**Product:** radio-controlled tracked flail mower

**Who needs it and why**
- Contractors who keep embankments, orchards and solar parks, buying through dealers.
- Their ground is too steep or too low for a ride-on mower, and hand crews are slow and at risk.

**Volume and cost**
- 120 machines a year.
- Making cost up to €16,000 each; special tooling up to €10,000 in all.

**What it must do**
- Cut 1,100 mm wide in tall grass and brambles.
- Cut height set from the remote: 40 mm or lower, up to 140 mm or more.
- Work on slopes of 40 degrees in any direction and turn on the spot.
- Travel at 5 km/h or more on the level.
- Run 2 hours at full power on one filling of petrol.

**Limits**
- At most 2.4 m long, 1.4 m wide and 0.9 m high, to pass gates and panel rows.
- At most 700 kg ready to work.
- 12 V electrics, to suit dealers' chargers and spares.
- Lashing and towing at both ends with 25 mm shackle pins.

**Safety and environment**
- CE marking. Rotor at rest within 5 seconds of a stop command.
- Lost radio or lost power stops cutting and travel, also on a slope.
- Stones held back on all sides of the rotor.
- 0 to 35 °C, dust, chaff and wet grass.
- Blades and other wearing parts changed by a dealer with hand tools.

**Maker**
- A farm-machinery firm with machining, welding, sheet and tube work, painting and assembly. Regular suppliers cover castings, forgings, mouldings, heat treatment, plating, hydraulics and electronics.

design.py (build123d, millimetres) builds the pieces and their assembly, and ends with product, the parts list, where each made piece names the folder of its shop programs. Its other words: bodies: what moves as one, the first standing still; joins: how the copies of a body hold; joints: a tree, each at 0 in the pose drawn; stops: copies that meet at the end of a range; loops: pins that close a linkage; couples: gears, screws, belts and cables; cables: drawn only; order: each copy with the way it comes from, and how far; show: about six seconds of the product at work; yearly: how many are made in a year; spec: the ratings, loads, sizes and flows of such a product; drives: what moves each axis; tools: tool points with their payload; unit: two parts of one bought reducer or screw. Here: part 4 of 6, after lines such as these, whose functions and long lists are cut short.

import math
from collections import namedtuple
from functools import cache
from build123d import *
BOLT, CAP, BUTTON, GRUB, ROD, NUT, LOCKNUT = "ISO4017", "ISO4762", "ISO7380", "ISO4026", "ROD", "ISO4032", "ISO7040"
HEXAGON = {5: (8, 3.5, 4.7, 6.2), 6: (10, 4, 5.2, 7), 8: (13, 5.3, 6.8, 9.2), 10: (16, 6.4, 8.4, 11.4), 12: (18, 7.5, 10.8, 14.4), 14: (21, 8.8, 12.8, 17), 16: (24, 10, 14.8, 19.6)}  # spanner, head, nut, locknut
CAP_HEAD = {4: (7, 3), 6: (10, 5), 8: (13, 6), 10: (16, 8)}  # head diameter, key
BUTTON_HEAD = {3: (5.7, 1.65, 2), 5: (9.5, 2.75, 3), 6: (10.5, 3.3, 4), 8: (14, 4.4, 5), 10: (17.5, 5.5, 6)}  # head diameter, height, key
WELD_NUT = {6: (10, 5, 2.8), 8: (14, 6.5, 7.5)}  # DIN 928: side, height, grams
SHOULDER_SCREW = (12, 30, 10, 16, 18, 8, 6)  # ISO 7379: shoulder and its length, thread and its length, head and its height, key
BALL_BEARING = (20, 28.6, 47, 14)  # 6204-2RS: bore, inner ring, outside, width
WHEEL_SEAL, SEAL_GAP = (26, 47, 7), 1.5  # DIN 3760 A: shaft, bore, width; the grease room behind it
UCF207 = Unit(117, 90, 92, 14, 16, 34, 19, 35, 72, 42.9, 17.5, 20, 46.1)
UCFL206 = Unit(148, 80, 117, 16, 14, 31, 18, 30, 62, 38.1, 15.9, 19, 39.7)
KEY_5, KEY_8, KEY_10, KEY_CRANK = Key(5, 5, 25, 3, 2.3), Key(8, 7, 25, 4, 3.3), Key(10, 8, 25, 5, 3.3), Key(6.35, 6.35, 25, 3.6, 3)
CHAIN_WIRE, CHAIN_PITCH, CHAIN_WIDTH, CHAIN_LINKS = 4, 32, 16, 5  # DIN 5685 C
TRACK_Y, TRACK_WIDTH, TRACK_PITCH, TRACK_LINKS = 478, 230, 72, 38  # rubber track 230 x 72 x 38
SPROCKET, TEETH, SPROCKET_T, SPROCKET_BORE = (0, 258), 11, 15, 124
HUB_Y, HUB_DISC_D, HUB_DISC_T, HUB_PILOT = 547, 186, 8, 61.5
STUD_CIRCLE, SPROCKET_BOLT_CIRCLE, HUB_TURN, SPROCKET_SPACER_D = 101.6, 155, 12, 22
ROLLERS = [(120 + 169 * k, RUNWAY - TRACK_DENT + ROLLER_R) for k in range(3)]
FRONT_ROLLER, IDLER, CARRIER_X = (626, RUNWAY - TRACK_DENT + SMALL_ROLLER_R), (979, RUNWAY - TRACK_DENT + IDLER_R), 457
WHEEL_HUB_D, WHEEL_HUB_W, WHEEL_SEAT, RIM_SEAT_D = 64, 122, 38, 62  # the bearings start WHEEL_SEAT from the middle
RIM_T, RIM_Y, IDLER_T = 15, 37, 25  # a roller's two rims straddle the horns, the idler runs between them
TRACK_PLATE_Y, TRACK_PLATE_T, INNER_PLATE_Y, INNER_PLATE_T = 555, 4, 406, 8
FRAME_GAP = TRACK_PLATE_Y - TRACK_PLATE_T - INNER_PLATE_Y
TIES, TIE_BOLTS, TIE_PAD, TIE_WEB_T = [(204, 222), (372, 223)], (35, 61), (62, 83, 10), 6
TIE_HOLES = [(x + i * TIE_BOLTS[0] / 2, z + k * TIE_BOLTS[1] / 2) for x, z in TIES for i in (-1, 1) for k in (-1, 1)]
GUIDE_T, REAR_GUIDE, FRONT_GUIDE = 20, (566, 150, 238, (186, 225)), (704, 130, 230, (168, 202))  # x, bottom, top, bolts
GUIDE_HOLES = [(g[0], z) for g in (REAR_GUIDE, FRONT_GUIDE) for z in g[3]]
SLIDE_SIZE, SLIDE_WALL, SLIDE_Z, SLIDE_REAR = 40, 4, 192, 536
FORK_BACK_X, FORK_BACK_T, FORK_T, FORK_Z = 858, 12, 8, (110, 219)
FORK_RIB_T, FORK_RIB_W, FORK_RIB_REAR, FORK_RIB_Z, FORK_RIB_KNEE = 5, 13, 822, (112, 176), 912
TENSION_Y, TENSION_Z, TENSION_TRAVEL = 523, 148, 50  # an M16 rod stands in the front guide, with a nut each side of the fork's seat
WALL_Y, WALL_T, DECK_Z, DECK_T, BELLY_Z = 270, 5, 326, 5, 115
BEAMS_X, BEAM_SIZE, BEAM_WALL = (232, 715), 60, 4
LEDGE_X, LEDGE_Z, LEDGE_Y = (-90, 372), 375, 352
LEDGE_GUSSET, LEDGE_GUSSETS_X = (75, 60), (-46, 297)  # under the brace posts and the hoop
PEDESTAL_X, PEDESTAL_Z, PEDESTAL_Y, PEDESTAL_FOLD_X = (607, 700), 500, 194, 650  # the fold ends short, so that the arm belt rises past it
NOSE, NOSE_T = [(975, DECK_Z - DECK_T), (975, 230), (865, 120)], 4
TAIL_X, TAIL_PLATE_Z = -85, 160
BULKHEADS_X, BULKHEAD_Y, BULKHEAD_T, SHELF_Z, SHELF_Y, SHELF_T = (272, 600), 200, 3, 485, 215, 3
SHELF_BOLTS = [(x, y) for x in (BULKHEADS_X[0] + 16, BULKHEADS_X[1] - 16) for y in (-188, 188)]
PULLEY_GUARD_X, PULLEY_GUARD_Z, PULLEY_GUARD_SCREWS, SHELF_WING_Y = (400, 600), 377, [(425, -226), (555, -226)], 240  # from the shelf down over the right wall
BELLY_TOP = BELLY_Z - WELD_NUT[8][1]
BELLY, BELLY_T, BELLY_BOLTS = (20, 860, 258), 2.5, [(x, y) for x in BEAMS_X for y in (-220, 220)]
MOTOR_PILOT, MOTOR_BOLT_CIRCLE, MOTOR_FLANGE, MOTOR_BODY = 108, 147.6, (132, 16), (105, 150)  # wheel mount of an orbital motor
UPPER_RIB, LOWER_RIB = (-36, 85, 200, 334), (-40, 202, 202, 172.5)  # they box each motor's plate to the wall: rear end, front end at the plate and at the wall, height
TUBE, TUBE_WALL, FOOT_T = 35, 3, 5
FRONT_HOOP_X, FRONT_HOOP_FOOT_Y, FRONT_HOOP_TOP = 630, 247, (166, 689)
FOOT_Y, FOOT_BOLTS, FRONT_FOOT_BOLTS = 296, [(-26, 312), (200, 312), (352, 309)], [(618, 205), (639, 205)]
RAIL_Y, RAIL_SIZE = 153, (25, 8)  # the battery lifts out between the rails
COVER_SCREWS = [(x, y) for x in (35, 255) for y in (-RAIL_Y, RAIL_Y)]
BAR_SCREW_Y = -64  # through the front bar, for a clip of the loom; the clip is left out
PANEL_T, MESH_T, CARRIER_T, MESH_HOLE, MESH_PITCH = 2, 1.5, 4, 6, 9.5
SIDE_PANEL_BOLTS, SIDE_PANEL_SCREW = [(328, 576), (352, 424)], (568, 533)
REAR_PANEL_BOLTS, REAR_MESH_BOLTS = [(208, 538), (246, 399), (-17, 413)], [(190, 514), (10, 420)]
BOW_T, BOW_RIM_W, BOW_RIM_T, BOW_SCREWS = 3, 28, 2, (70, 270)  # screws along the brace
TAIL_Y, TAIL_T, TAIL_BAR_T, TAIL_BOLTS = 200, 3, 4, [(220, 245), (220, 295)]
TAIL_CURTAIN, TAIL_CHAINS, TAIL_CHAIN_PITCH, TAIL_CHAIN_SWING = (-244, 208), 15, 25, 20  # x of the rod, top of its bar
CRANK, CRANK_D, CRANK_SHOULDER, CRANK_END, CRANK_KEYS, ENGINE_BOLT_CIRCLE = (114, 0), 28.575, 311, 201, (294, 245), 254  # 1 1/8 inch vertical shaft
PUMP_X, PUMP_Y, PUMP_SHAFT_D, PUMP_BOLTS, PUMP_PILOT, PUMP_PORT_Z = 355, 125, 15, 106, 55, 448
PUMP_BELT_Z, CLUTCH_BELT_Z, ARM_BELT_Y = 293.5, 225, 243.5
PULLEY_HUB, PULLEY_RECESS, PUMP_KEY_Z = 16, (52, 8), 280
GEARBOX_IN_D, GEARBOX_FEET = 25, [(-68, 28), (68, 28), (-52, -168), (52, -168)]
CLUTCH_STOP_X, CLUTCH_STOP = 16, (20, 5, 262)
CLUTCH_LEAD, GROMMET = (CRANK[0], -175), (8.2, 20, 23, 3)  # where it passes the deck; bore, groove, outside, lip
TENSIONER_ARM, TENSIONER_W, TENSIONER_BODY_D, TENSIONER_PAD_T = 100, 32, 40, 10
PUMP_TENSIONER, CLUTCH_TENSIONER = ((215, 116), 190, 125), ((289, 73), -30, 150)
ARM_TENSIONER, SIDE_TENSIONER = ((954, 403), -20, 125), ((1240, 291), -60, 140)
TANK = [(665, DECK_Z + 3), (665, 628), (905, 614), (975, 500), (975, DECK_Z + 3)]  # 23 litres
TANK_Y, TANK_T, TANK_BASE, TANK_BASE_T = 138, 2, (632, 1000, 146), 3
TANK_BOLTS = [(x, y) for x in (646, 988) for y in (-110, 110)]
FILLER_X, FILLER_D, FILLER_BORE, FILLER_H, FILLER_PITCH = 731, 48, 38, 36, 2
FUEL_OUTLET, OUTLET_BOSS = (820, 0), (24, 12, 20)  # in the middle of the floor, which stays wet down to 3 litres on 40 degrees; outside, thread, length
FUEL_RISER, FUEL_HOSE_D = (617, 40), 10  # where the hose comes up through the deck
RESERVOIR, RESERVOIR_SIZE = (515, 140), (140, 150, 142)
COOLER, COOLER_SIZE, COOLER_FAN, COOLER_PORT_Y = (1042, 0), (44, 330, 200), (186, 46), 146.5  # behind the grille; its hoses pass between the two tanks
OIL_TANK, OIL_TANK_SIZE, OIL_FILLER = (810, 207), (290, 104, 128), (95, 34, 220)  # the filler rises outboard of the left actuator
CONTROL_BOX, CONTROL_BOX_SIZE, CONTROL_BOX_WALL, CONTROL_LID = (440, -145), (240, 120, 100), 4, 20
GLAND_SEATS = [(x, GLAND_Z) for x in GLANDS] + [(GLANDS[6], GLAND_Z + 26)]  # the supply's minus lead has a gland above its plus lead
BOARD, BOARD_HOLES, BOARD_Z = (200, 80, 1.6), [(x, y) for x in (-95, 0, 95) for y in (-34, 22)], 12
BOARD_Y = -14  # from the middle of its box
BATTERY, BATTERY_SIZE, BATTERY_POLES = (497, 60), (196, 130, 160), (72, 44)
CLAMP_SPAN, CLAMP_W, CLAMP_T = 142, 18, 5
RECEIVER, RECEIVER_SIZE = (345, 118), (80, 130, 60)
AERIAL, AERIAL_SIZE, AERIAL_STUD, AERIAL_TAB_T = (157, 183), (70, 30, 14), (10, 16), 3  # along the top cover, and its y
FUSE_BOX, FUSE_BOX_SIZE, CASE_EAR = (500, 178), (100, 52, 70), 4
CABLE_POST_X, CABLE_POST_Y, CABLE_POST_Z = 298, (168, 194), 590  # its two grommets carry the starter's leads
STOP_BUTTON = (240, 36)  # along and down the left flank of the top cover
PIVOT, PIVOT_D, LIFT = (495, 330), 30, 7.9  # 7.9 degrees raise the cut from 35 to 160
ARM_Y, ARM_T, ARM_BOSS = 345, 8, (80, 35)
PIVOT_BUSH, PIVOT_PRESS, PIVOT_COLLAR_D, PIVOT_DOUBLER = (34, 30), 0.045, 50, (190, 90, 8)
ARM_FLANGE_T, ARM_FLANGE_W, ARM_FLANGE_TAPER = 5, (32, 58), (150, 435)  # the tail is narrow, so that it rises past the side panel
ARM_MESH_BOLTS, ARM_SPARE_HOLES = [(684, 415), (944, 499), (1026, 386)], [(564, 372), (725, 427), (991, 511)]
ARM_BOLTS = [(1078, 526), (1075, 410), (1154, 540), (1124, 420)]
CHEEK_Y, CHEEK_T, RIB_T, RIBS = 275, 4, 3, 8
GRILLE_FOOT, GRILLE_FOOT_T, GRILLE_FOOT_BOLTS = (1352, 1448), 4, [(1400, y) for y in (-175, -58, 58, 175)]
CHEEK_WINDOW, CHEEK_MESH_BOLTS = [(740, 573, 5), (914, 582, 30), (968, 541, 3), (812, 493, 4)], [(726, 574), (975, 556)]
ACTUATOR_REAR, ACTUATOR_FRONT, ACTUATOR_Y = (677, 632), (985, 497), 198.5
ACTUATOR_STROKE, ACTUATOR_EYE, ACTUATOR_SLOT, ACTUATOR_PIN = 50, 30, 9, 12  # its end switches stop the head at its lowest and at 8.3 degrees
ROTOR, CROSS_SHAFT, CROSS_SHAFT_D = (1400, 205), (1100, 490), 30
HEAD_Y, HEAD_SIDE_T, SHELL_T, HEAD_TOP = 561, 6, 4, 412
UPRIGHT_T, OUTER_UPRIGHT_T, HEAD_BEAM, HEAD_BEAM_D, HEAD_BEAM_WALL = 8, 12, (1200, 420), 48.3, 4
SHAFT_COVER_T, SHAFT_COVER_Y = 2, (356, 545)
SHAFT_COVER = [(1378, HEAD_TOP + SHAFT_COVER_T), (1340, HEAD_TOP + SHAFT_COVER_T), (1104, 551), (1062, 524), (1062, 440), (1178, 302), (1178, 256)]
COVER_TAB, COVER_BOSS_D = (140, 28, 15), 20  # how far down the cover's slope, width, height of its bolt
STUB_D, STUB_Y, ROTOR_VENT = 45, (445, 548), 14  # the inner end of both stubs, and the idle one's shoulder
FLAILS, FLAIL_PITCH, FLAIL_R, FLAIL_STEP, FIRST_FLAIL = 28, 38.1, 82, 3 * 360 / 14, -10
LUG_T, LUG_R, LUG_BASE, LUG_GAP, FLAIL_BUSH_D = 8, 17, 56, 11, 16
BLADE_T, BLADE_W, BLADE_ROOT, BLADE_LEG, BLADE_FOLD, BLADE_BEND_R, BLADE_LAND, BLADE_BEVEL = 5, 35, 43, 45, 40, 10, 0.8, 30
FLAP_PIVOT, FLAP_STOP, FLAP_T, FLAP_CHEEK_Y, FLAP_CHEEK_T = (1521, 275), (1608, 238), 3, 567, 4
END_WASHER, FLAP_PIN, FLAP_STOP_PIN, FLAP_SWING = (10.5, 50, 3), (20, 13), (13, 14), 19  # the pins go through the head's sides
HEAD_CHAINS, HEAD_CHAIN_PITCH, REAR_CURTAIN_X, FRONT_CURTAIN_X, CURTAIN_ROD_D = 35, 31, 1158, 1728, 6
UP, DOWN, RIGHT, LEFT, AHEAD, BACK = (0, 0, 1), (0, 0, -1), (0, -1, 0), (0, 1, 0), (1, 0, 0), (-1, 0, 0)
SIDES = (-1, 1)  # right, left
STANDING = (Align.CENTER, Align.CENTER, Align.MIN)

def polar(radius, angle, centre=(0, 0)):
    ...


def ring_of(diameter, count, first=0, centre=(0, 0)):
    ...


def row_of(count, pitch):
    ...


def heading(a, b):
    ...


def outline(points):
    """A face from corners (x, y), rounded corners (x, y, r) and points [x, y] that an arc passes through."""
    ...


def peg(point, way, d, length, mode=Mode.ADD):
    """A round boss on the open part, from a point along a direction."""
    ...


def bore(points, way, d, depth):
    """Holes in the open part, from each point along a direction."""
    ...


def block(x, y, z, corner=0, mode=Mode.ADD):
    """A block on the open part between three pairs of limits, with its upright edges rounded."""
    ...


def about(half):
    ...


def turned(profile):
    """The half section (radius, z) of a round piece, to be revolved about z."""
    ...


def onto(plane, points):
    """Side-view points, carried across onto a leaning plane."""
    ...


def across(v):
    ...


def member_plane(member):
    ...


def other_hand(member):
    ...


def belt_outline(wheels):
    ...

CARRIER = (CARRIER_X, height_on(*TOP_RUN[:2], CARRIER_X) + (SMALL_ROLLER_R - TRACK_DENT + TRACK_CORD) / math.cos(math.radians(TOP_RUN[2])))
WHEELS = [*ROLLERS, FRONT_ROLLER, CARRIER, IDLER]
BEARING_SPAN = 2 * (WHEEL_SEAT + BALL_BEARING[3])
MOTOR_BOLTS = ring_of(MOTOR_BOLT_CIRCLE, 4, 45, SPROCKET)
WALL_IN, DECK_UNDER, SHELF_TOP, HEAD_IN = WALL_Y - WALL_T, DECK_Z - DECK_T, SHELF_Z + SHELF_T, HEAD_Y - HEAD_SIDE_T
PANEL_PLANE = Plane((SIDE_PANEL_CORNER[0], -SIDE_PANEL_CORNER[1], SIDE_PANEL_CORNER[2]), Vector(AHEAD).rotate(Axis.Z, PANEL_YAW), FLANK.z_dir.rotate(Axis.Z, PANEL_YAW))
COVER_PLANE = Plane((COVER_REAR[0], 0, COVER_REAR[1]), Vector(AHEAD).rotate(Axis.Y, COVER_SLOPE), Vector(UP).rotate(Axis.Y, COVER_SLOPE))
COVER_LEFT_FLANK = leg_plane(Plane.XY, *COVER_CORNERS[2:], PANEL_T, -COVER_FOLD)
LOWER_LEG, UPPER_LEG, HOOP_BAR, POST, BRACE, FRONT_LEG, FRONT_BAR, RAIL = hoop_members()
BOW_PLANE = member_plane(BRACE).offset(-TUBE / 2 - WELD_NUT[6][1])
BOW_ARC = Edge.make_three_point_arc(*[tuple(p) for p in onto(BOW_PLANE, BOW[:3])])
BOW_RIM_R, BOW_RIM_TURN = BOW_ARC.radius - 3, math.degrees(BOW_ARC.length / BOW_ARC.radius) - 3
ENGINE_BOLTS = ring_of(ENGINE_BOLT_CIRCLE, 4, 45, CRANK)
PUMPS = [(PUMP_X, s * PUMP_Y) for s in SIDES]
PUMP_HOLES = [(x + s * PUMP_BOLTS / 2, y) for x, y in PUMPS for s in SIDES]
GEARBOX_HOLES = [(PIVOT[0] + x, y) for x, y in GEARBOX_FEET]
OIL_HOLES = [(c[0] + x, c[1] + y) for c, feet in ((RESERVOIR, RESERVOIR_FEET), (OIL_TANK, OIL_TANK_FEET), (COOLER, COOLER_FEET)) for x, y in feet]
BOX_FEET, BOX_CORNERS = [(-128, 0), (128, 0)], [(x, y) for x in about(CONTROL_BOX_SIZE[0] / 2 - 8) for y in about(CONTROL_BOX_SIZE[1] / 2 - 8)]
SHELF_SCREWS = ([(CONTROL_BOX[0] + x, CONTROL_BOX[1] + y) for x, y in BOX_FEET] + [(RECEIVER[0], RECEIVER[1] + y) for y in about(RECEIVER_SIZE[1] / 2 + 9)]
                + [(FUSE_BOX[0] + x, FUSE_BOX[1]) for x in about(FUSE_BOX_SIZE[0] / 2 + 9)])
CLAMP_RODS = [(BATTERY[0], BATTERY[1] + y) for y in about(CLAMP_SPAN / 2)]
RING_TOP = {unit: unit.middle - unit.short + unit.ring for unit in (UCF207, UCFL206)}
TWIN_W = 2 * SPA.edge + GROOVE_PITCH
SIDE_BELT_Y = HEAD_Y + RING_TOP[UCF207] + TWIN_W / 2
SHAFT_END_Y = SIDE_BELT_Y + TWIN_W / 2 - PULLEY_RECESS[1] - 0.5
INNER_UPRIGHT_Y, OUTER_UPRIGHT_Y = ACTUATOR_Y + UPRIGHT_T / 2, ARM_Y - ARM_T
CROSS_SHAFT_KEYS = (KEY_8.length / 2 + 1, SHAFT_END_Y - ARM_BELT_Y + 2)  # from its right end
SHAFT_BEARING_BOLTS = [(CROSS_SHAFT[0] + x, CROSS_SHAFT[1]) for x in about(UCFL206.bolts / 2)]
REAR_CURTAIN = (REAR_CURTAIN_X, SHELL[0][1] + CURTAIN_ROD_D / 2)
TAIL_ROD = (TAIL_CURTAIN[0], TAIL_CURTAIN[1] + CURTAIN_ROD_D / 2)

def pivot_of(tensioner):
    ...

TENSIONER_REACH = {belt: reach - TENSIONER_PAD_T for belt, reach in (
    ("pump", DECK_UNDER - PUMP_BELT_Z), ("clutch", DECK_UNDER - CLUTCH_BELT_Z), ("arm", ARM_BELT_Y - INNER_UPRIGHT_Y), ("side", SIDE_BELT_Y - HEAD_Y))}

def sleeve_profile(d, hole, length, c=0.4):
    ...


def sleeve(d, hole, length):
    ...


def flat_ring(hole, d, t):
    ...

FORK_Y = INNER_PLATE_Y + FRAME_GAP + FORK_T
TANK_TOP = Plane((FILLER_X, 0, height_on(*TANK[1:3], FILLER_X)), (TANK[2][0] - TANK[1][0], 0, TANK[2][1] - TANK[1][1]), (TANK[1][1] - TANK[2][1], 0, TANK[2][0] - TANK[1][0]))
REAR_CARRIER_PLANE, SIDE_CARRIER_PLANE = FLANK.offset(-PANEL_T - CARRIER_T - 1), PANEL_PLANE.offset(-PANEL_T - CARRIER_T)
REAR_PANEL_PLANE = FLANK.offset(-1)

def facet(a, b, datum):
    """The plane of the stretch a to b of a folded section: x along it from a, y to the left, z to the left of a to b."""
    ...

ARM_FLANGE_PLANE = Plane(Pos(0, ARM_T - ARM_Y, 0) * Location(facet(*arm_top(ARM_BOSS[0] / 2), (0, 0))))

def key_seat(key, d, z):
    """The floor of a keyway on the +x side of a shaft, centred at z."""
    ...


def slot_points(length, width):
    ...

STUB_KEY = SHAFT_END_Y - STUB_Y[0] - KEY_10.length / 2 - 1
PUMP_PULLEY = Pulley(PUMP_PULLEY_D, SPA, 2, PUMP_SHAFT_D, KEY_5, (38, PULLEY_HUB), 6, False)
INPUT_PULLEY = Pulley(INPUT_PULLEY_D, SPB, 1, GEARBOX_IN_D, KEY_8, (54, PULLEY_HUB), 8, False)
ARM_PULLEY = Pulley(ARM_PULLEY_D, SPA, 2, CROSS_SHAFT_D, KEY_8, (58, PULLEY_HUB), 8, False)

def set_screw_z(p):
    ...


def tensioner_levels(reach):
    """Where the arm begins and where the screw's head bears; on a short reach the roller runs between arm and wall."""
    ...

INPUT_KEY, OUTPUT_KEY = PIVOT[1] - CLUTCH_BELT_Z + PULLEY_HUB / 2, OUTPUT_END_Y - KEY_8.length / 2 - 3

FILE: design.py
@cache
def make_battery():
    x, y, z = BATTERY_SIZE
    with BuildPart() as battery:
        block(about(x / 2 - 2.1), about(y / 2 - 2.1), (0, z), 5)
        block(about(x / 2), about(y / 2), (z - 22, z), 6)
        for u in about(BATTERY_POLES[0]):
            block((u - 8, u + 8), (BATTERY_POLES[1] - 8, BATTERY_POLES[1] + 8), (z, z + 14), 2)  # terminals
    return battery.part


@cache
def make_stop_button():
    with BuildPart() as body:
        revolve(turned([(0, -13), (11, -13), (11, 0), (14.75, 0), (14.75, 11, 1.2), (9.15, 11), (9.15, 5), (0, 5)]), Axis.Z)
    return body.part


@cache
def make_stop_head():
    with BuildPart() as head:
        revolve(turned([(0, 10.2), (9.02, 10.2), (9.02, 20), (20, 20, 1.5), (20, 39, 9.5), (0, 39)]), Axis.Z)
    return head.part


@cache
def make_stop_nut():
    with BuildPart() as nut:
        revolve(turned([(11, -PANEL_T - 6), (14.5, -PANEL_T - 6), (14.5, -PANEL_T), (11, -PANEL_T)]), Axis.Z)
        with PolarLocations(14.5, 12):
            Cylinder(1.45, 20, mode=Mode.SUBTRACT)
    return nut.part


@cache
def make_stop_contacts():
    with BuildPart() as contacts:
        block(about(14.75), about(14.75), (-19, -13), 2)
        for x in about(5):
            block((x - 4.85, x + 4.85), about(19), (-47, -19))
    return contacts.part


@cache
def make_unit_housing(unit):
    square = unit is UCF207
    bolts = ring_of(unit.bolts * math.sqrt(2), 4, 45) if square else ring_of(unit.bolts, 2)
    with BuildPart() as housing:
        if square:
            block(about(unit.length / 2), about(unit.length / 2), (0, unit.flange), (unit.length - unit.bolts) / 2)
        else:
            ear = (unit.length - unit.bolts) / 2
            extrude(belt_outline([(*bolts[0], ear), (0, 0, unit.hub_d / 2), (*bolts[1], ear), (0, 0, unit.hub_d / 2)]), unit.flange)
        with Locations((0, 0, unit.flange)):
            Cone(unit.hub_d / 2 - 2, 0.46 * unit.hub_d, unit.height - unit.flange, align=STANDING)
        peg((0, 0, (unit.flange + unit.height) / 2 + 1), RIGHT, 7, unit.hub_d / 2 + 6)  # grease nipple
        with Locations((0, 0, unit.middle)):
            Sphere(unit.seat / 2 + 0.05, mode=Mode.SUBTRACT)
        Cylinder(0.43 * unit.hub_d, 0.7 * unit.flange, mode=Mode.SUBTRACT)
        bore([(x, y, 0) for x, y in bolts], UP, unit.hole, unit.flange)
    return housing.part


@cache
def make_unit_outer_ring(unit):
    with BuildPart() as ring:
        with Locations((0, 0, unit.middle)):
            Sphere(unit.seat / 2)
            Cylinder(unit.seat, unit.outer, mode=Mode.INTERSECT)
            Cylinder(unit.rim / 2 + 0.05, unit.outer, mode=Mode.SUBTRACT)
    return ring.part


def grub_seats(unit):
    """The top and the direction of each grub screw."""
    return [(Vector(*polar(unit.bore / 2 + 6, turn), RING_TOP[unit] - 5), Vector(*polar(1, turn))) for turn in (60, 180)]

@cache
def make_unit_inner_ring(unit):
    """It is locked to its shaft by two grub screws."""
    with BuildPart() as ring:
        revolve(turned([(r, z + unit.middle - unit.short) for r, z in sleeve_profile(unit.rim, unit.bore, unit.ring, 0.6)]), Axis.Z)
        for point, way in grub_seats(unit):
            bore([point - way * 8], way, 6, 12)
    return ring.part


# ---------------------------------------------------------------- standard parts

def hexagon(spanner, z, height):
    corner, flat = spanner / math.sqrt(3), spanner / 2
    c = (corner - flat) * 0.8
    with BuildPart() as part:
        with BuildSketch(Plane.XY.offset(z)):
            RegularPolygon(corner, 6)
        extrude(amount=height)
        revolve(turned([(0, z), (flat + 0.01, z), (corner + 0.1, z + c), (corner + 0.1, z + height - c), (flat + 0.01, z + height), (0, z + height)]), Axis.Z, mode=Mode.INTERSECT)
    return part.part


def shank(d, length):
    return [(0, -length), (d / 2 - 0.6, -length), (d / 2, 0.6 - length), (d / 2, 0)]


def socket(key, top, depth):
    extrude(Plane.XY.offset(top - depth) * outline(ring_of(2 * key / math.sqrt(3), 6)), depth, mode=Mode.SUBTRACT)


def hexagon_bolt(d, length):
    with BuildPart() as screw:
        revolve(turned(shank(d, length) + [(0, 0)]), Axis.Z)
        add(hexagon(HEXAGON[d][0], 0, HEXAGON[d][1]))
    return screw.part


def cap_screw(d, length):
    r, key = CAP_HEAD[d][0] / 2, CAP_HEAD[d][1]
    with BuildPart() as screw:
        revolve(turned(shank(d, length) + [(r, 0), (r, 0.9 * d), (r - 0.09 * d, d), (0, d)]), Axis.Z)
        socket(key, d, 0.55 * d)
    return screw.part


def button_screw(d, length):
    head, height, key = BUTTON_HEAD[d]
    with BuildPart() as screw:
        revolve(turned(shank(d, length) + [(head / 2, 0), (head / 2, 0.15 * height), [0.38 * head, 0.68 * height], (0.68 * key, height), (0, height)]), Axis.Z)
        socket(key, height, 0.6 * height)
    return screw.part


def set_screw(d, length):
    with BuildPart() as screw:
        revolve(turned(shank(d, length) + [(0, 0)]), Axis.Z)
        socket(d / 2, 0, 0.39 * length)
    return screw.part


def threaded_rod(d, length):
    with BuildPart() as rod:
        revolve(turned(shank(d, length) + [(0, 0)]), Axis.Z)
    return rod.part


def hexagon_nut(d, locking=False):
    spanner, _, height, top = HEXAGON[d]
    with BuildPart() as nut:
        add(hexagon(spanner, 0, height))
        if locking:
            revolve(turned([(0, height), (0.47 * spanner, height), (0.47 * spanner, top - 0.07 * spanner), (0.4 * spanner, top), (0, top)]), Axis.Z)
        bore([(0, 0, 0)], UP, d, top)
    return nut.part


@cache
def make_fastener(standard, d, length=None):
    if length is None:
        return hexagon_nut(d, standard == LOCKNUT)
    return {BOLT: hexagon_bolt, CAP: cap_screw, BUTTON: button_screw, GRUB: set_screw, ROD: threaded_rod}[standard](d, length)


@cache
def make_key(size):
    with BuildPart() as key:
        extrude(outline(slot_points(size.length, size.width)), size.height)
    return key.part


@cache
def make_weld_nut(d):
    side, height, _ = WELD_NUT[d]
    with BuildPart() as nut:
        block(about(side / 2), about(side / 2), (0, height), 1.5)
        bore([(0, 0, 0)], UP, d, height)
    return nut.part


@cache
def make_weld_stud(size):
    d, length, collar = size
    with BuildPart() as stud:
        revolve(turned([(0, 0), (collar / 2, 0), (collar / 2, 1), (d / 2 - 0.5, 1), (d / 2 - 0.5, 2), (d / 2, 2), (d / 2, length - 0.9), (d / 2 - 0.9, length), (0, length)]), Axis.Z)
    return stud.part


@cache
def make_actuator_pin():
    """A shoulder screw; its shoulder ends at z = 0."""
    d, length, thread, reach, head, height, key = SHOULDER_SCREW
    top = length + height
    with BuildPart() as screw:
        revolve(turned([*shank(thread, reach)[:3], (thread / 2, -3), (4, -3), (4, 0), (d / 2 - 0.4, 0), (d / 2, 0.4), (d / 2, length), (head / 2, length), (head / 2, top - 0.7), (head / 2 - 0.7, top), (0, top)]), Axis.Z)
        socket(key, top, 0.6 * height)
    return screw.part


@cache
def make_end_washer():
    return flat_ring(*END_WASHER)


@cache
def make_bearing_inner_ring():
    return flat_ring(*BALL_BEARING[:2], BALL_BEARING[3])


@cache
def make_bearing_outer_ring():
    _, inner, outer, width = BALL_BEARING
    with BuildPart() as ring:
        revolve(turned([(inner / 2 + 0.05, 0.3), (outer / 2 - 3, 0.3), (outer / 2 - 3, 0), (outer / 2, 0), (outer / 2, width), (outer / 2 - 3, width), (outer / 2 - 3, width - 0.3), (inner / 2 + 0.05, width - 0.3)]), Axis.Z)
    return ring.part


@cache
def make_wheel_seal():
    """Its lip runs on the axle's collar or sleeve, and its open side, at +z, faces the dirt."""
    lip, r, width = WHEEL_SEAL[0] / 2, WHEEL_SEAL[1] / 2, WHEEL_SEAL[2]
    with BuildPart() as seal:
        revolve(turned([(lip + 1.5, 0), (r - 0.6, 0), (r, 0.7), (r, width), (r - 2.5, width), (r - 2.5, 2), (lip + 2.5, 2), (lip + 2.5, width - 0.5), (lip + 1.5, width - 0.5), (lip, width - 2)]), Axis.Z)
    return seal.part


@cache
def make_pivot_bush():
    return sleeve(PIVOT_BUSH[0] + PIVOT_PRESS, PIVOT_D, PIVOT_BUSH[1])


@cache
def make_chain():
    """Hangs down from the inside of its first link, which lies in the xz plane."""
    r = (CHAIN_WIDTH - CHAIN_WIRE) / 2
    side = (CHAIN_PITCH + CHAIN_WIRE) / 2 - r
    with BuildPart() as link:
        with BuildLine(Plane.XZ):
            Line((-r, 0), (-r, side))
            ThreePointArc((-r, side), (0, side + r), (r, side))
            Line((r, side), (r, -side))
            ThreePointArc((r, -side), (0, -side - r), (-r, -side))
            Line((-r, -side), (-r, 0))
        with BuildSketch():
            with Locations((-r, 0)):
                Circle(CHAIN_WIRE / 2)
        sweep()
    return Part([Location((0, 0, -CHAIN_PITCH / 2 - k * (CHAIN_PITCH - 0.02)), (0, 0, 90 * (k % 2))) * link.part.solid() for k in range(CHAIN_LINKS)])


# ---------------------------------------------------------------- where the pieces stand; the right side comes first

FASTENERS = {  # screws without a locknut are set with medium threadlocker
    "Inner axle bolt": (BOLT, 10, 25), "Track plate bolt": (BOLT, 10, 20), "Idler bolt": (BOLT, 10, 25), "Tie bolt": (BOLT, 10, 16),
    "Tension rod": (ROD, 16, 170), "Tension nut": (NUT, 16), "Tension locknut": (NUT, 16), "Rod jam nut": (NUT, 16),
    "Motor bolt": (BOLT, 12, 40), "Motor nut": (LOCKNUT, 12), "Hub nut": (LOCKNUT, 12), "Sprocket screw": (CAP, 10, 80),
    "Engine bolt": (BOLT, 10, 16), "Pump bolt": (BOLT, 8, 16), "Gearbox bolt": (BOLT, 10, 20), "Reservoir bolt": (BOLT, 8, 16), "Oil tank bolt": (BOLT, 8, 16), "Cooler bolt": (BOLT, 8, 16), "Tank bolt": (BOLT, 8, 16), "Belly bolt": (BOLT, 8, 12),
    "Pump set screw": (GRUB, 6, 12), "Pulley set screw": (GRUB, 8, 12), "Bearing grub screw": (GRUB, 6, 6), "End bolt": (BOLT, 10, 20),
    **{f"{belt.capitalize()} tensioner screw": (CAP, 10, tensioner_levels(reach)[1] + TENSIONER_PAD_T + 2) for belt, reach in TENSIONER_REACH.items()},
    "Shelf bolt": (BOLT, 6, 12), "Pulley guard screw": (BOLT, 6, 12), "Case screw": (CAP, 6, 12), "Clamp rod": (ROD, 6, 190), "Clamp nut": (LOCKNUT, 6), "Board screw": (BUTTON, 3, 8), "Lid screw": (CAP, 4, 20),
    "Foot bolt": (BOLT, 8, 20), "Front foot bolt": (BOLT, 8, 20), "Panel screw": (BUTTON, 8, 16), "Side panel screw": (BUTTON, 6, 12), "Bow screw": (BUTTON, 6, 10), "Cover screw": (BUTTON, 6, 10),
    "Mesh screw": (BUTTON, 6, 20), "Mesh nut": (LOCKNUT, 6), "Bar screw": (BUTTON, 8, 50), "Bar nut": (LOCKNUT, 8), "Aerial nut": (NUT, 10),
    "Tail bolt": (BOLT, 8, 16), "Tail chain rod": (ROD, 6, 2 * TAIL_Y + 20), "Rear chain rod": (ROD, 6, 2 * HEAD_Y + 9), "Front chain rod": (ROD, 6, 2 * (FLAP_CHEEK_Y - FLAP_CHEEK_T) - 1), "Rod nut": (LOCKNUT, 6),
    "Arm bolt": (BOLT, 10, 18), "Actuator nut": (LOCKNUT, 10), "Grille screw": (BUTTON, 8, 12), "Grille foot screw": (BUTTON, 8, 16),
    "Shaft bearing bolt": (BOLT, 14, 40), "Upright bearing bolt": (BOLT, 14, 45), "Shaft bearing nut": (LOCKNUT, 14), "Rotor bearing nut": (LOCKNUT, 12),
    "Flail bolt": (BOLT, 10, 40), "Flail nut": (LOCKNUT, 10), "Guard screw": (BUTTON, 8, 16), "Shaft cover screw": (BUTTON, 8, 16), "Cover bolt": (BOLT, 8, 12), "Skid nut": (LOCKNUT, 10),
    "Flap screw": (BUTTON, 8, 20), "Flap nut": (LOCKNUT, 8), "Flap pivot screw": (BUTTON, 10, 16),
}
WELD_NUTS = {  # where a plate is too thin for a thread: the screw, and the thickness between its head and the nut
    "Belly nut": ("Belly bolt", BELLY_T), "Tank nut": ("Tank bolt", TANK_BASE_T + DECK_T), "Tail nut": ("Tail bolt", TAIL_T + WALL_T),
    "Shelf nut": ("Shelf bolt", SHELF_T + BULKHEAD_T), "Case nut": ("Case screw", CASE_EAR + SHELF_T), "Pulley guard nut": ("Pulley guard screw", PANEL_T + SHELF_T),
    "Foot nut": ("Foot bolt", WALL_T + FOOT_T), "Front foot nut": ("Front foot bolt", FOOT_T + WALL_T), "Bow nut": ("Bow screw", BOW_T),
    "Panel nut": ("Panel screw", PANEL_T + CARRIER_T), "Side panel nut": ("Side panel screw", PANEL_T + CARRIER_T),
    "Grille foot nut": ("Grille foot screw", GRILLE_FOOT_T + SHELL_T), "Shaft cover nut": ("Shaft cover screw", SHAFT_COVER_T + SHELL_T),
}
WELD_NUT_D = {nut: FASTENERS[screw][1] for nut, (screw, _) in WELD_NUTS.items()}


def at(point, way=UP, x=None):
    """A place with its z along a direction."""
    return Location(Plane(point, x_dir=x, z_dir=way))


def on_level(points, z, way=UP):
    return [at((*p, z), way, AHEAD) for p in points]


def outward(points, y, sides=SIDES, sense=1, turn=0):
    """Side-view points at the half width y, with z pointing out of the machine."""
    x, z = polar(1, turn)
    return [at((p[0], s * y, p[1]), (0, sense * s, 0), (x, 0, z)) for s in sides for p in points]


def inward(points, y, sides=SIDES):
    return outward(points, y, sides, -1)


def upright(point, y):
    """A piece that is drawn flat, stood up as seen from the right."""
    return at((point[0], y, point[1]), RIGHT, AHEAD)


def plates(datum, y, t):
    """A flat side-view piece on both sides, with its outer face at y."""
    return [Pos(datum[0], t - y, datum[1]), Pos(datum[0], y, datum[1])]


def handed(name, datum, y):
    """A right-hand piece and its mirror image, with their inner faces at y."""
    return {f"{name} {hand}": [Pos(datum[0], s * y, datum[1])] for hand, s in zip(HANDS, SIDES)}


def turned_over(plane, t=0):
    """A flat piece on a plane of the right side, and the same piece turned over on the left."""
    return [Location(plane), at(across(plane.offset(t).origin), -across(plane.z_dir), across(plane.x_dir))]


def on_both(plane, points, sense=1):
    """Fasteners at points of a plane of the right side, and at their mirror images."""
    spots = [(plane.from_local_coords(p), plane.z_dir * sense, plane.x_dir) for p in points]
    return [at(*spot) for spot in spots] + [at(*map(across, spot)) for spot in spots]


def tubes(name, member):
    return {f"{name} right": [Location(member_plane(member))], f"{name} left": [Location(member_plane(other_hand(member)))]}


def crosswise(x, y, z):
    """On both sides: x points outward and y up."""
    return [at((x, s * y, z), (s, 0, 0), (0, s, 0)) for s in SIDES]


def on_rods(x, way):
    return [at((x, s * TENSION_Y, TENSION_Z), way) for s in SIDES]


def tensioner_pad(tensioner, plane):
    pivot, roller = (plane.from_local_coords(p) for p in (pivot_of(tensioner), tensioner[0]))
    return at(pivot, plane.z_dir if plane.z_dir.Y else DOWN, roller - pivot)


def set_screw_in(place, p):
    return place * at((0, p.bore / 2 + FASTENERS["Pulley set screw"][2], set_screw_z(p)), LEFT)


def blade_on(flail, s):
    x, z = polar(1, BLADE_FOLD)
    start = (FLAIL_R + BLADE_ROOT + BLADE_BEND_R * z, 0, LUG_GAP / 2 - 0.35 + BLADE_BEND_R * (1 - x))
    return flail * Rot(90 - 90 * s, 0, 0) * at(start, (z, 0, -x), (x, 0, z))


def curtain(rod, count, pitch, swing=0):
    return [Pos(rod[0], y, rod[1]) * Rot(0, swing, 0) * Pos(0, 0, CURTAIN_ROD_D / 2) for y in row_of(count, pitch)]


def rod_through(name, point):
    return [at((point[0], FASTENERS[name][2] / 2, point[1]), LEFT, AHEAD)]


HANDS, ON_RIGHT = ("right", "left"), (-1,)
WHEEL_KINDS = {"road roller": ROLLERS, "front roller": [FRONT_ROLLER], "carrier roller": [CARRIER], "idler": [IDLER]}
WHEEL_PLACES = [place for points in WHEEL_KINDS.values() for place in outward(points, TRACK_Y)]
on_wheels = lambda wheels, *levels: [place * Pos(0, 0, z) for place in wheels for z in levels]
rims_on = lambda wheels: on_wheels([at(place.position, RIGHT, AHEAD) for place in wheels], RIM_Y, -RIM_Y - RIM_T)
BEARING_PLACES = on_wheels(WHEEL_PLACES, -BEARING_SPAN / 2, WHEEL_SEAT)
SPROCKET_BOLTS = ring_of(SPROCKET_BOLT_CIRCLE, 6, HUB_TURN, SPROCKET)
TENSION_SEAT_X = FORK_RIB_REAR + FORK_BACK_T / 2
ENGINE_PLACE, GEARBOX_PLACE = Pos(*CRANK, DECK_Z), Pos(PIVOT[0], 0, PIVOT[1])
PUMP_PLACES = [Pos(*p, DECK_Z) * Rot(0, 0, turn) for p, turn in zip(PUMPS, (0, 180))]
INPUT_SHAFT, OUTPUT_SHAFT = GEARBOX_PLACE * at((0, 0, 0), DOWN, AHEAD), upright(PIVOT, 0)
CROSS_SHAFT_PLACE, STUBS = inward([CROSS_SHAFT], SHAFT_END_Y, ON_RIGHT)[0], outward([ROTOR], STUB_Y[0])
PUMP_PULLEYS, INPUT_PULLEY_PLACE = on_level(PUMPS, PUMP_BELT_Z, DOWN), at((PIVOT[0], 0, CLUTCH_BELT_Z), DOWN, AHEAD)
ARM_PULLEYS = inward([PIVOT], ARM_BELT_Y, ON_RIGHT) + outward([CROSS_SHAFT], ARM_BELT_Y, ON_RIGHT)
PULLEY_END_Y = SIDE_BELT_Y + TWIN_W / 2 - PULLEY_RECESS[1]
END_WASHERS = outward([PIVOT], ARM_Y + 0.5) + outward([CROSS_SHAFT, ROTOR], PULLEY_END_Y, ON_RIGHT)
FLAP_WASHERS = outward([FLAP_PIVOT], HEAD_IN + FLAP_PIN[1])
TENSIONER_PADS = {"pump": tensioner_pad(PUMP_TENSIONER, Plane.XY.offset(DECK_UNDER)), "clutch": tensioner_pad(CLUTCH_TENSIONER, Plane.XY.offset(DECK_UNDER)),
                  "arm": tensioner_pad(ARM_TENSIONER, Plane.XZ.offset(INNER_UPRIGHT_Y)), "side": tensioner_pad(SIDE_TENSIONER, Plane.XZ.offset(HEAD_Y))}
TENSIONER_SEATS = {belt: pad * Pos(0, 0, TENSIONER_PAD_T) for belt, pad in TENSIONER_PADS.items()}
UPRIGHT_IN, CHEEK_MESH_IN = OUTER_UPRIGHT_Y - OUTER_UPRIGHT_T, CHEEK_Y - CHEEK_T - MESH_T
SHAFT_UNITS = outward([CROSS_SHAFT], HEAD_Y, ON_RIGHT) + outward([CROSS_SHAFT], UPRIGHT_IN, ON_RIGHT, -1, 180)
ROTOR_UNITS = outward([ROTOR], HEAD_Y)
FLAIL_PLACES = [upright(ROTOR, y) * Rot(0, 0, FIRST_FLAIL + 180 * k + k // 2 * FLAIL_STEP) for k, y in enumerate(row_of(FLAILS, FLAIL_PITCH))]
FLAIL_PIVOTS = [FLAIL_PLACES[0] * Rot(180, 0, 0), *FLAIL_PLACES[1:]]  # both end bolts have their heads inward, so that they draw out with the rotor in the head
LUG_OUT = LUG_GAP / 2 + LUG_T
ACTUATOR_AIM = Rot(0, -heading(ACTUATOR_REAR, ACTUATOR_FRONT), 0)
ACTUATOR_CASES, ACTUATOR_RODS = ([Pos(pin[0], s * ACTUATOR_Y, pin[1]) * ACTUATOR_AIM for s in SIDES] for pin in (ACTUATOR_REAR, ACTUATOR_FRONT))
BOX_PLACE = Pos(*CONTROL_BOX, SHELF_TOP)
AERIAL_PLACE = Location(COVER_PLANE) * Pos(*AERIAL, -RAIL_SIZE[1])
STOP_PLACE = Location(COVER_PLANE) * at(COVER_LEFT_FLANK.from_local_coords(STOP_BUTTON), -COVER_LEFT_FLANK.z_dir, COVER_LEFT_FLANK.x_dir)
BOW_RIM_PLANE = Plane(BOW_PLANE.offset(-BOW_T - BOW_RIM_W).from_local_coords(BOW_ARC.arc_center),
                      BOW_PLANE.x_dir.rotate(Axis((0, 0, 0), BOW_PLANE.z_dir), heading(tuple(BOW_ARC.arc_center), tuple(BOW_ARC @ 0.5)) - BOW_RIM_TURN / 2), BOW_PLANE.z_dir)
REAR_MESH_PLANE = REAR_PANEL_PLANE.offset(-PANEL_T - MESH_T)
COVER_BOLT = polar(COVER_TAB[2], heading(SHAFT_COVER[2], SHAFT_COVER[1]) + 90, polar(COVER_TAB[0], heading(SHAFT_COVER[2], SHAFT_COVER[1]), SHAFT_COVER[2]))
ON_HEAD_SIDE = lambda run: [Pos(0, -HEAD_Y, 0) * Location(facet(*run[:2], (0, 0)))]

PLACES = {
    # chassis
    "Cross beam": [at((x, INNER_PLATE_T - INNER_PLATE_Y, BELLY_Z + BEAM_SIZE / 2), UP, LEFT) for x in BEAMS_X],
    **handed("Chassis wall", SPROCKET, WALL_IN),
    "Deck": [Pos(*CRANK, DECK_UNDER)],
    "Tail plate": [at((TAIL_X, 0, DECK_UNDER), AHEAD, LEFT)],
    "Nose plate": [Pos(NOSE[0][0], 0, NOSE[0][1])],
    "Bulkhead": [Pos(x, 0, DECK_Z) * Rot(0, 0, turn) for x, turn in zip(BULKHEADS_X, (0, 180))],
    "Clutch stop": [upright((CLUTCH_STOP_X, DECK_UNDER), 0)],
    "Pivot pin": outward([PIVOT], WALL_IN),
    "Pivot doubler": outward([PIVOT], WALL_Y),
    "Ledge gusset": [crosswise(x, WALL_Y, LEDGE_Z - WALL_T)[k] for k in (0, 1) for x in LEDGE_GUSSETS_X],
    "Belly plate": [Pos(BEAMS_X[0], 0, BELLY_TOP - BELLY_T)],
    "Belly bolt": on_level(BELLY_BOLTS, BELLY_TOP - BELLY_T, DOWN),
    # track frames
    "Inner plate": plates(SPROCKET, INNER_PLATE_Y, INNER_PLATE_T),
    "Upper motor rib": turned_over(Plane((0, -WALL_Y, UPPER_RIB[3]))),
    "Lower motor rib": turned_over(Plane((0, -WALL_Y, LOWER_RIB[3]))),
    "Tie web": [at((x, s * (INNER_PLATE_Y + (FRAME_GAP - TIE_PAD[2]) / 2), z), AHEAD, LEFT) for s in SIDES for x, z in TIES],
    "Tie pad": outward(TIES, INNER_PLATE_Y + FRAME_GAP - TIE_PAD[2] / 2),
    "Rear guide": crosswise(REAR_GUIDE[0], INNER_PLATE_Y, SLIDE_Z),
    "Front guide": crosswise(FRONT_GUIDE[0], INNER_PLATE_Y, SLIDE_Z),
    **handed("Track plate", ROLLERS[2], TRACK_PLATE_Y - TRACK_PLATE_T),
    "Track plate bolt": outward(WHEELS[:5] + GUIDE_HOLES, TRACK_PLATE_Y),
    "Tie bolt": outward(TIE_HOLES, TRACK_PLATE_Y),
    "Wheel barrel": WHEEL_PLACES,
    "Roller rim": rims_on(WHEEL_PLACES[:6]),
    "Small rim": rims_on(WHEEL_PLACES[6:10]),
    "Idler": on_wheels(WHEEL_PLACES[10:], -IDLER_T / 2),
    "Bearing inner ring": BEARING_PLACES,
    "Bearing outer ring": BEARING_PLACES,
    "Wheel seal": [place * at((0, 0, s * (BEARING_SPAN / 2 + SEAL_GAP)), (0, 0, s), AHEAD) for place in WHEEL_PLACES for s in SIDES],
    "Bearing spacer": on_wheels(WHEEL_PLACES, -WHEEL_SEAT),
    "Wheel axle": on_wheels(WHEEL_PLACES, INNER_PLATE_Y - TRACK_Y),
    "Axle sleeve": on_wheels(WHEEL_PLACES, BEARING_SPAN / 2),
    "Inner axle bolt": inward(WHEELS[:5], INNER_PLATE_Y - INNER_PLATE_T),
    "Fork slide": [Pos(SLIDE_REAR, s * TRACK_Y, SLIDE_Z) for s in SIDES],
    "Fork back": crosswise(FORK_BACK_X + FORK_BACK_T / 2, INNER_PLATE_Y + FRAME_GAP / 2, sum(FORK_Z) / 2),
    "Fork cheek": [plates(IDLER, y, FORK_T)[k] for k in (0, 1) for y in (INNER_PLATE_Y, FORK_Y)],
    "Fork lower rib": turned_over(Plane((FORK_BACK_X, -FORK_Y, FORK_RIB_Z[0] + FORK_RIB_T / 2))),
    **handed("Fork upper rib", (FORK_BACK_X, FORK_RIB_Z[1]), FORK_Y),
    "Tension seat": [at((TENSION_SEAT_X, s * TENSION_Y, (sum(FORK_RIB_Z) + FORK_RIB_T) / 2), AHEAD, UP) for s in SIDES],
    "Tension rod": on_rods(FRONT_GUIDE[0] - GUIDE_T / 2, BACK),
    "Rod jam nut": on_rods(FRONT_GUIDE[0] + GUIDE_T / 2, AHEAD),
    "Tension nut": on_rods(FORK_RIB_REAR, BACK),
    "Tension locknut": on_rods(FORK_RIB_REAR + FORK_BACK_T, AHEAD),
    "Idler bolt": [place for s in SIDES for place in inward([IDLER], INNER_PLATE_Y - FORK_T, [s]) + outward([IDLER], FORK_Y, [s])],
    # track drives
    "Wheel motor": outward([SPROCKET], INNER_PLATE_Y),
    "Wheel hub": outward([SPROCKET], INNER_PLATE_Y, turn=HUB_TURN),
    "Motor bolt": outward(MOTOR_BOLTS, INNER_PLATE_Y + MOTOR_FLANGE[1]),
    "Motor nut": inward(MOTOR_BOLTS, INNER_PLATE_Y - INNER_PLATE_T),
    "Sprocket": [upright(SPROCKET, s * TRACK_Y) for s in SIDES],
    "Sprocket spacer": outward(SPROCKET_BOLTS, TRACK_Y + SPROCKET_T / 2),
    "Hub disc": [upright(SPROCKET, s * (HUB_Y + HUB_DISC_T / 2)) for s in SIDES],
    "Sprocket screw": outward(SPROCKET_BOLTS, HUB_Y + HUB_DISC_T),
    "Hub nut": outward(ring_of(STUD_CIRCLE, 4, HUB_TURN, SPROCKET), HUB_Y + HUB_DISC_T),
    "Track": [upright((0, 0), s * TRACK_Y) for s in SIDES],
    # engine, pumps and clutch
    **{part: [ENGINE_PLACE] for part in ("Engine", "Crankshaft", "Air cleaner", "Silencer", "Heat shield")},
    "Engine bolt": on_level(ENGINE_BOLTS, DECK_UNDER, DOWN),
    "Crank key": [Pos(*CRANK) * key_seat(KEY_CRANK, CRANK_D, z) for z in CRANK_KEYS],
    "Crank pulley": [Pos(*CRANK, PUMP_BELT_Z)],
    "Pump": PUMP_PLACES,
    "Pump shaft": on_level(PUMPS, DECK_Z),
    "Pump bolt": on_level(PUMP_HOLES, DECK_UNDER, DOWN),
    "Pump key": [Pos(*p) * key_seat(KEY_5, PUMP_SHAFT_D, PUMP_KEY_Z) for p in PUMPS],
    "Pump pulley": PUMP_PULLEYS,
    "Pump set screw": [set_screw_in(place, PUMP_PULLEY) for place in PUMP_PULLEYS],
    "Pump belt": [Pos(*CRANK, PUMP_BELT_Z)],
    **{part: [Pos(*CRANK, CLUTCH_BELT_Z)] for part in ("Clutch field", "Clutch pulley", "Clutch belt")},
    "Grommet": on_level([CLUTCH_LEAD], DECK_Z - DECK_T / 2) + [at((CABLE_POST_X + DECK_T / 2, y, CABLE_POST_Z), AHEAD) for y in CABLE_POST_Y],
    "Crank bolt": on_level([CRANK], CRANK_END - 1, DOWN),
    "Tensioner pad": list(TENSIONER_PADS.values()),
    **{f"{belt.capitalize()} tensioner": [seat] for belt, seat in TENSIONER_SEATS.items()},
    **{f"{belt.capitalize()} tensioner roller": [seat * Pos(TENSIONER_ARM, 0, TENSIONER_REACH[belt])] for belt, seat in TENSIONER_SEATS.items()},
    **{f"{belt.capitalize()} tensioner screw": [seat * Pos(0, 0, tensioner_levels(TENSIONER_REACH[belt])[1])] for belt, seat in TENSIONER_SEATS.items()},
    # drive line to the rotor
    "Gearbox": [GEARBOX_PLACE],
    "Gearbox input": [INPUT_SHAFT],
    "Gearbox output": [OUTPUT_SHAFT],
    "Gearbox bolt": on_level(GEARBOX_HOLES, DECK_UNDER, DOWN),
    "Input pulley": [INPUT_PULLEY_PLACE],
    "Arm pulley": ARM_PULLEYS,
    "Shaft key": [INPUT_SHAFT * key_seat(KEY_8, GEARBOX_IN_D, INPUT_KEY), OUTPUT_SHAFT * key_seat(KEY_8, CROSS_SHAFT_D, OUTPUT_KEY),
                  *[CROSS_SHAFT_PLACE * key_seat(KEY_8, CROSS_SHAFT_D, z) for z in CROSS_SHAFT_KEYS[::-1]]],
    "Pulley set screw": [set_screw_in(INPUT_PULLEY_PLACE, INPUT_PULLEY), *[set_screw_in(place, ARM_PULLEY) for place in ARM_PULLEYS]],
    "Arm belt": [upright(PIVOT, -ARM_BELT_Y)],
    "Pulley guard": [Pos(PULLEY_GUARD_X[0], -WALL_Y - 0.5, SHELF_TOP)],
    "Pulley guard screw": on_level(PULLEY_GUARD_SCREWS, SHELF_TOP + PANEL_T),
    "Cross shaft": [CROSS_SHAFT_PLACE],
    **{f"Shaft bearing {part}": SHAFT_UNITS for part in ("housing", "outer ring", "inner ring")},
    "Shaft bearing bolt": inward(SHAFT_BEARING_BOLTS, HEAD_IN, ON_RIGHT),
    "Upright bearing bolt": outward(SHAFT_BEARING_BOLTS, OUTER_UPRIGHT_Y, ON_RIGHT),
    "Shaft bearing nut": outward(SHAFT_BEARING_BOLTS, HEAD_Y + UCFL206.flange, ON_RIGHT) + inward(SHAFT_BEARING_BOLTS, UPRIGHT_IN - UCFL206.flange, ON_RIGHT),
    "Top pulley": inward([CROSS_SHAFT], SIDE_BELT_Y, ON_RIGHT),
    "Rotor pulley": inward([ROTOR], SIDE_BELT_Y, ON_RIGHT),
    "Rotor key": [STUBS[0] * key_seat(KEY_10, UCF207.bore, STUB_KEY)],
    "Side belt": [upright(CROSS_SHAFT, -SIDE_BELT_Y)],
    "End washer": END_WASHERS + FLAP_WASHERS,
    "End bolt": [place * Pos(0, 0, END_WASHER[2]) for place in END_WASHERS],
    # tanks
    "Tank base": [Pos(TANK[0][0], 0, DECK_Z)],
    "Tank shell": [Pos(TANK[0][0], 0, TANK[0][1])],
    "Tank side": plates(TANK[0], TANK_Y, TANK_T),
    "Filler neck": [Location(TANK_TOP)],
    "Fuel cap": [Location(TANK_TOP.offset(FILLER_H))],
    "Outlet boss": on_level([FUEL_OUTLET], DECK_Z, DOWN),
    "Fuel tap": on_level([FUEL_OUTLET], DECK_Z - OUTLET_BOSS[2], DOWN),
    "Hose grommet": on_level([FUEL_RISER], DECK_Z - DECK_T / 2),
    "Tank bolt": on_level(TANK_BOLTS, DECK_Z + TANK_BASE_T),
    "Reservoir": on_level([RESERVOIR], DECK_Z),
    "Oil tank": on_level([OIL_TANK], DECK_Z),

    "Oil cooler": on_level([COOLER], DECK_Z),
    "Reservoir bolt": on_level(OIL_HOLES[:2], DECK_UNDER, DOWN),
    "Oil tank bolt": on_level(OIL_HOLES[2:4], DECK_UNDER, DOWN),
    "Cooler bolt": on_level(OIL_HOLES[4:], DECK_UNDER, DOWN),
    # electrics
    "Shelf": [Pos(BULKHEADS_X[0], 0, SHELF_Z)],
    "Shelf bolt": on_level(SHELF_BOLTS, SHELF_TOP),
    "Cable post": [at((CABLE_POST_X, CABLE_POST_Y[0], SHELF_TOP), AHEAD, LEFT)],
    "Control box": [BOX_PLACE],
    "Control board": [BOX_PLACE * Pos(0, BOARD_Y, BOARD_Z)],
    "Board screw": [BOX_PLACE * Pos(x, y + BOARD_Y, BOARD_Z + BOARD[2]) for x, y in BOARD_HOLES],
    "Gland": [BOX_PLACE * at((x, CONTROL_BOX_SIZE[1] / 2, z), LEFT, AHEAD) for x, z in GLAND_SEATS],
    "Control lid": [BOX_PLACE * Pos(0, 0, CONTROL_BOX_SIZE[2])],
    "Lid screw": [BOX_PLACE * Pos(x, y, CONTROL_BOX_SIZE[2] + CONTROL_LID / 2) for x, y in BOX_CORNERS],
    "Receiver": on_level([RECEIVER], SHELF_TOP),
    "Aerial tab": [AERIAL_PLACE],
    "Aerial": [AERIAL_PLACE],
    "Aerial nut": [AERIAL_PLACE * at((0, 0, -AERIAL_TAB_T), DOWN, AHEAD)],
    "Fuse box": on_level([FUSE_BOX], SHELF_TOP),
    "Case screw": on_level(SHELF_SCREWS, SHELF_TOP + CASE_EAR),
    "Battery stop": [Pos(*BATTERY, SHELF_TOP) * Rot(0, 0, turn) for turn in (0, 180)],
    "Battery": on_level([BATTERY], SHELF_TOP),
    "Battery clamp": on_level([BATTERY], SHELF_TOP + BATTERY_SIZE[2]),
    "Clamp rod": on_level(CLAMP_RODS, SHELF_Z - 13, DOWN),
    "Clamp nut": on_level(CLAMP_RODS, SHELF_Z, DOWN) + on_level(CLAMP_RODS, SHELF_TOP + BATTERY_SIZE[2] + CLAMP_T),
    **{f"Stop {part}": [STOP_PLACE] for part in ("button", "head", "nut", "contacts")},
    # hoops and panels
    "Hoop foot": turned_over(Plane((0, FOOT_Y, LEDGE_Z + FOOT_T / 2)))[::-1],
    "Front foot": turned_over(Plane((*FRONT_FOOT_BOLTS[0], PEDESTAL_Z + FOOT_T / 2)))[::-1],
    **tubes("Lower leg", LOWER_LEG), **tubes("Upper leg", UPPER_LEG), **tubes("Brace post", POST), **tubes("Brace", BRACE),
    "Hoop bar": [Location(member_plane(HOOP_BAR))],
    "Front leg": turned_over(member_plane(FRONT_LEG)),
    "Front bar": [Location(member_plane(FRONT_BAR))],
    "Bar screw": [at((FRONT_HOOP_X + TUBE / 2, BAR_SCREW_Y, FRONT_BAR.start.Z), AHEAD)],
    "Bar nut": [at((FRONT_HOOP_X - TUBE / 2, BAR_SCREW_Y, FRONT_BAR.start.Z), BACK)],
    "Cover rail": [Pos(0, s * RAIL_Y, 0) * Location(member_plane(RAIL)) for s in SIDES],
    "Actuator lug": plates(ACTUATOR_REAR, INNER_UPRIGHT_Y, UPRIGHT_T),
    "Rear carrier": turned_over(REAR_CARRIER_PLANE, CARRIER_T),
    "Side carrier": turned_over(SIDE_CARRIER_PLANE, CARRIER_T),
    "Foot bolt": on_level([(x, s * y) for s in SIDES for x, y in FOOT_BOLTS], LEDGE_Z - WALL_T, DOWN),
    "Front foot bolt": on_level([(x, s * y) for s in SIDES for x, y in FRONT_FOOT_BOLTS], PEDESTAL_Z - WALL_T, DOWN),
    "Bow": turned_over(BOW_PLANE.offset(-BOW_T), BOW_T),
    "Bow screw": on_both(BOW_PLANE.offset(-BOW_T), [(x, 0) for x in BOW_SCREWS], -1),
    "Bow rim": turned_over(BOW_RIM_PLANE, BOW_RIM_W),
    "Side panel": turned_over(PANEL_PLANE.offset(-PANEL_T), PANEL_T),
    "Rear panel": turned_over(REAR_PANEL_PLANE.offset(-PANEL_T), PANEL_T),
    "Rear mesh": turned_over(REAR_MESH_PLANE, MESH_T),
    "Top cover": [Location(COVER_PLANE)],
    "Panel screw": on_both(PANEL_PLANE, onto(PANEL_PLANE, SIDE_PANEL_BOLTS)) + on_both(REAR_PANEL_PLANE, onto(REAR_PANEL_PLANE, REAR_PANEL_BOLTS)),
    "Side panel screw": on_both(PANEL_PLANE, onto(PANEL_PLANE, [SIDE_PANEL_SCREW])),
    "Cover screw": [Location(COVER_PLANE) * Pos(x, y, PANEL_T) for x, y in COVER_SCREWS],
    "Mesh screw": on_both(REAR_PANEL_PLANE, onto(REAR_PANEL_PLANE, REAR_MESH_BOLTS)) + outward(ARM_MESH_BOLTS, ARM_Y) + outward(CHEEK_MESH_BOLTS, CHEEK_Y),
    "Mesh nut": (on_both(REAR_MESH_PLANE, onto(REAR_PANEL_PLANE, REAR_MESH_BOLTS), -1) + inward(ARM_MESH_BOLTS, ARM_Y - ARM_T - MESH_T)
                 + inward(CHEEK_MESH_BOLTS, CHEEK_MESH_IN - PANEL_T, ON_RIGHT) + inward(CHEEK_MESH_BOLTS, CHEEK_MESH_IN, SIDES[1:])),
    # tail guard
    **handed("Tail cheek", TAIL_CURTAIN, TAIL_Y - TAIL_T),
    "Tail back": [Pos(TAIL_CURTAIN[0], 0, TAIL_CURTAIN[1])],
    "Tail chain bar": [Pos(TAIL_CURTAIN[0], 0, TAIL_CURTAIN[1] - TAIL_BAR_T)],
    "Tail bolt": [at((TAIL_X - TAIL_T, s * y, z), BACK) for s in SIDES for y, z in TAIL_BOLTS],
    "Tail chain rod": rod_through("Tail chain rod", TAIL_ROD),
    "Tail chain": curtain(TAIL_ROD, TAIL_CHAINS, TAIL_CHAIN_PITCH, TAIL_CHAIN_SWING),
    "Rod nut": outward([TAIL_ROD], TAIL_Y) + outward([REAR_CURTAIN], HEAD_Y, SIDES[1:]),
    # lift
    **handed("Arm", PIVOT, ARM_Y - ARM_T),
    "Arm boss": inward([PIVOT], ARM_Y - ARM_T),
    "Arm flange": turned_over(ARM_FLANGE_PLANE, ARM_FLANGE_T),
    "Pivot bush": inward([PIVOT], ARM_Y - ARM_T - ARM_BOSS[1] + PIVOT_BUSH[1]),
    "Arm mesh": plates(PIVOT, ARM_Y - ARM_T, MESH_T),
    "Arm bolt": outward(ARM_BOLTS, ARM_Y),
    "Actuator": ACTUATOR_CASES,
    "Actuator tube": ACTUATOR_CASES,
    "Actuator rod": ACTUATOR_RODS,
    "Actuator pin": outward([ACTUATOR_REAR, ACTUATOR_FRONT], ACTUATOR_Y - ACTUATOR_EYE / 2),
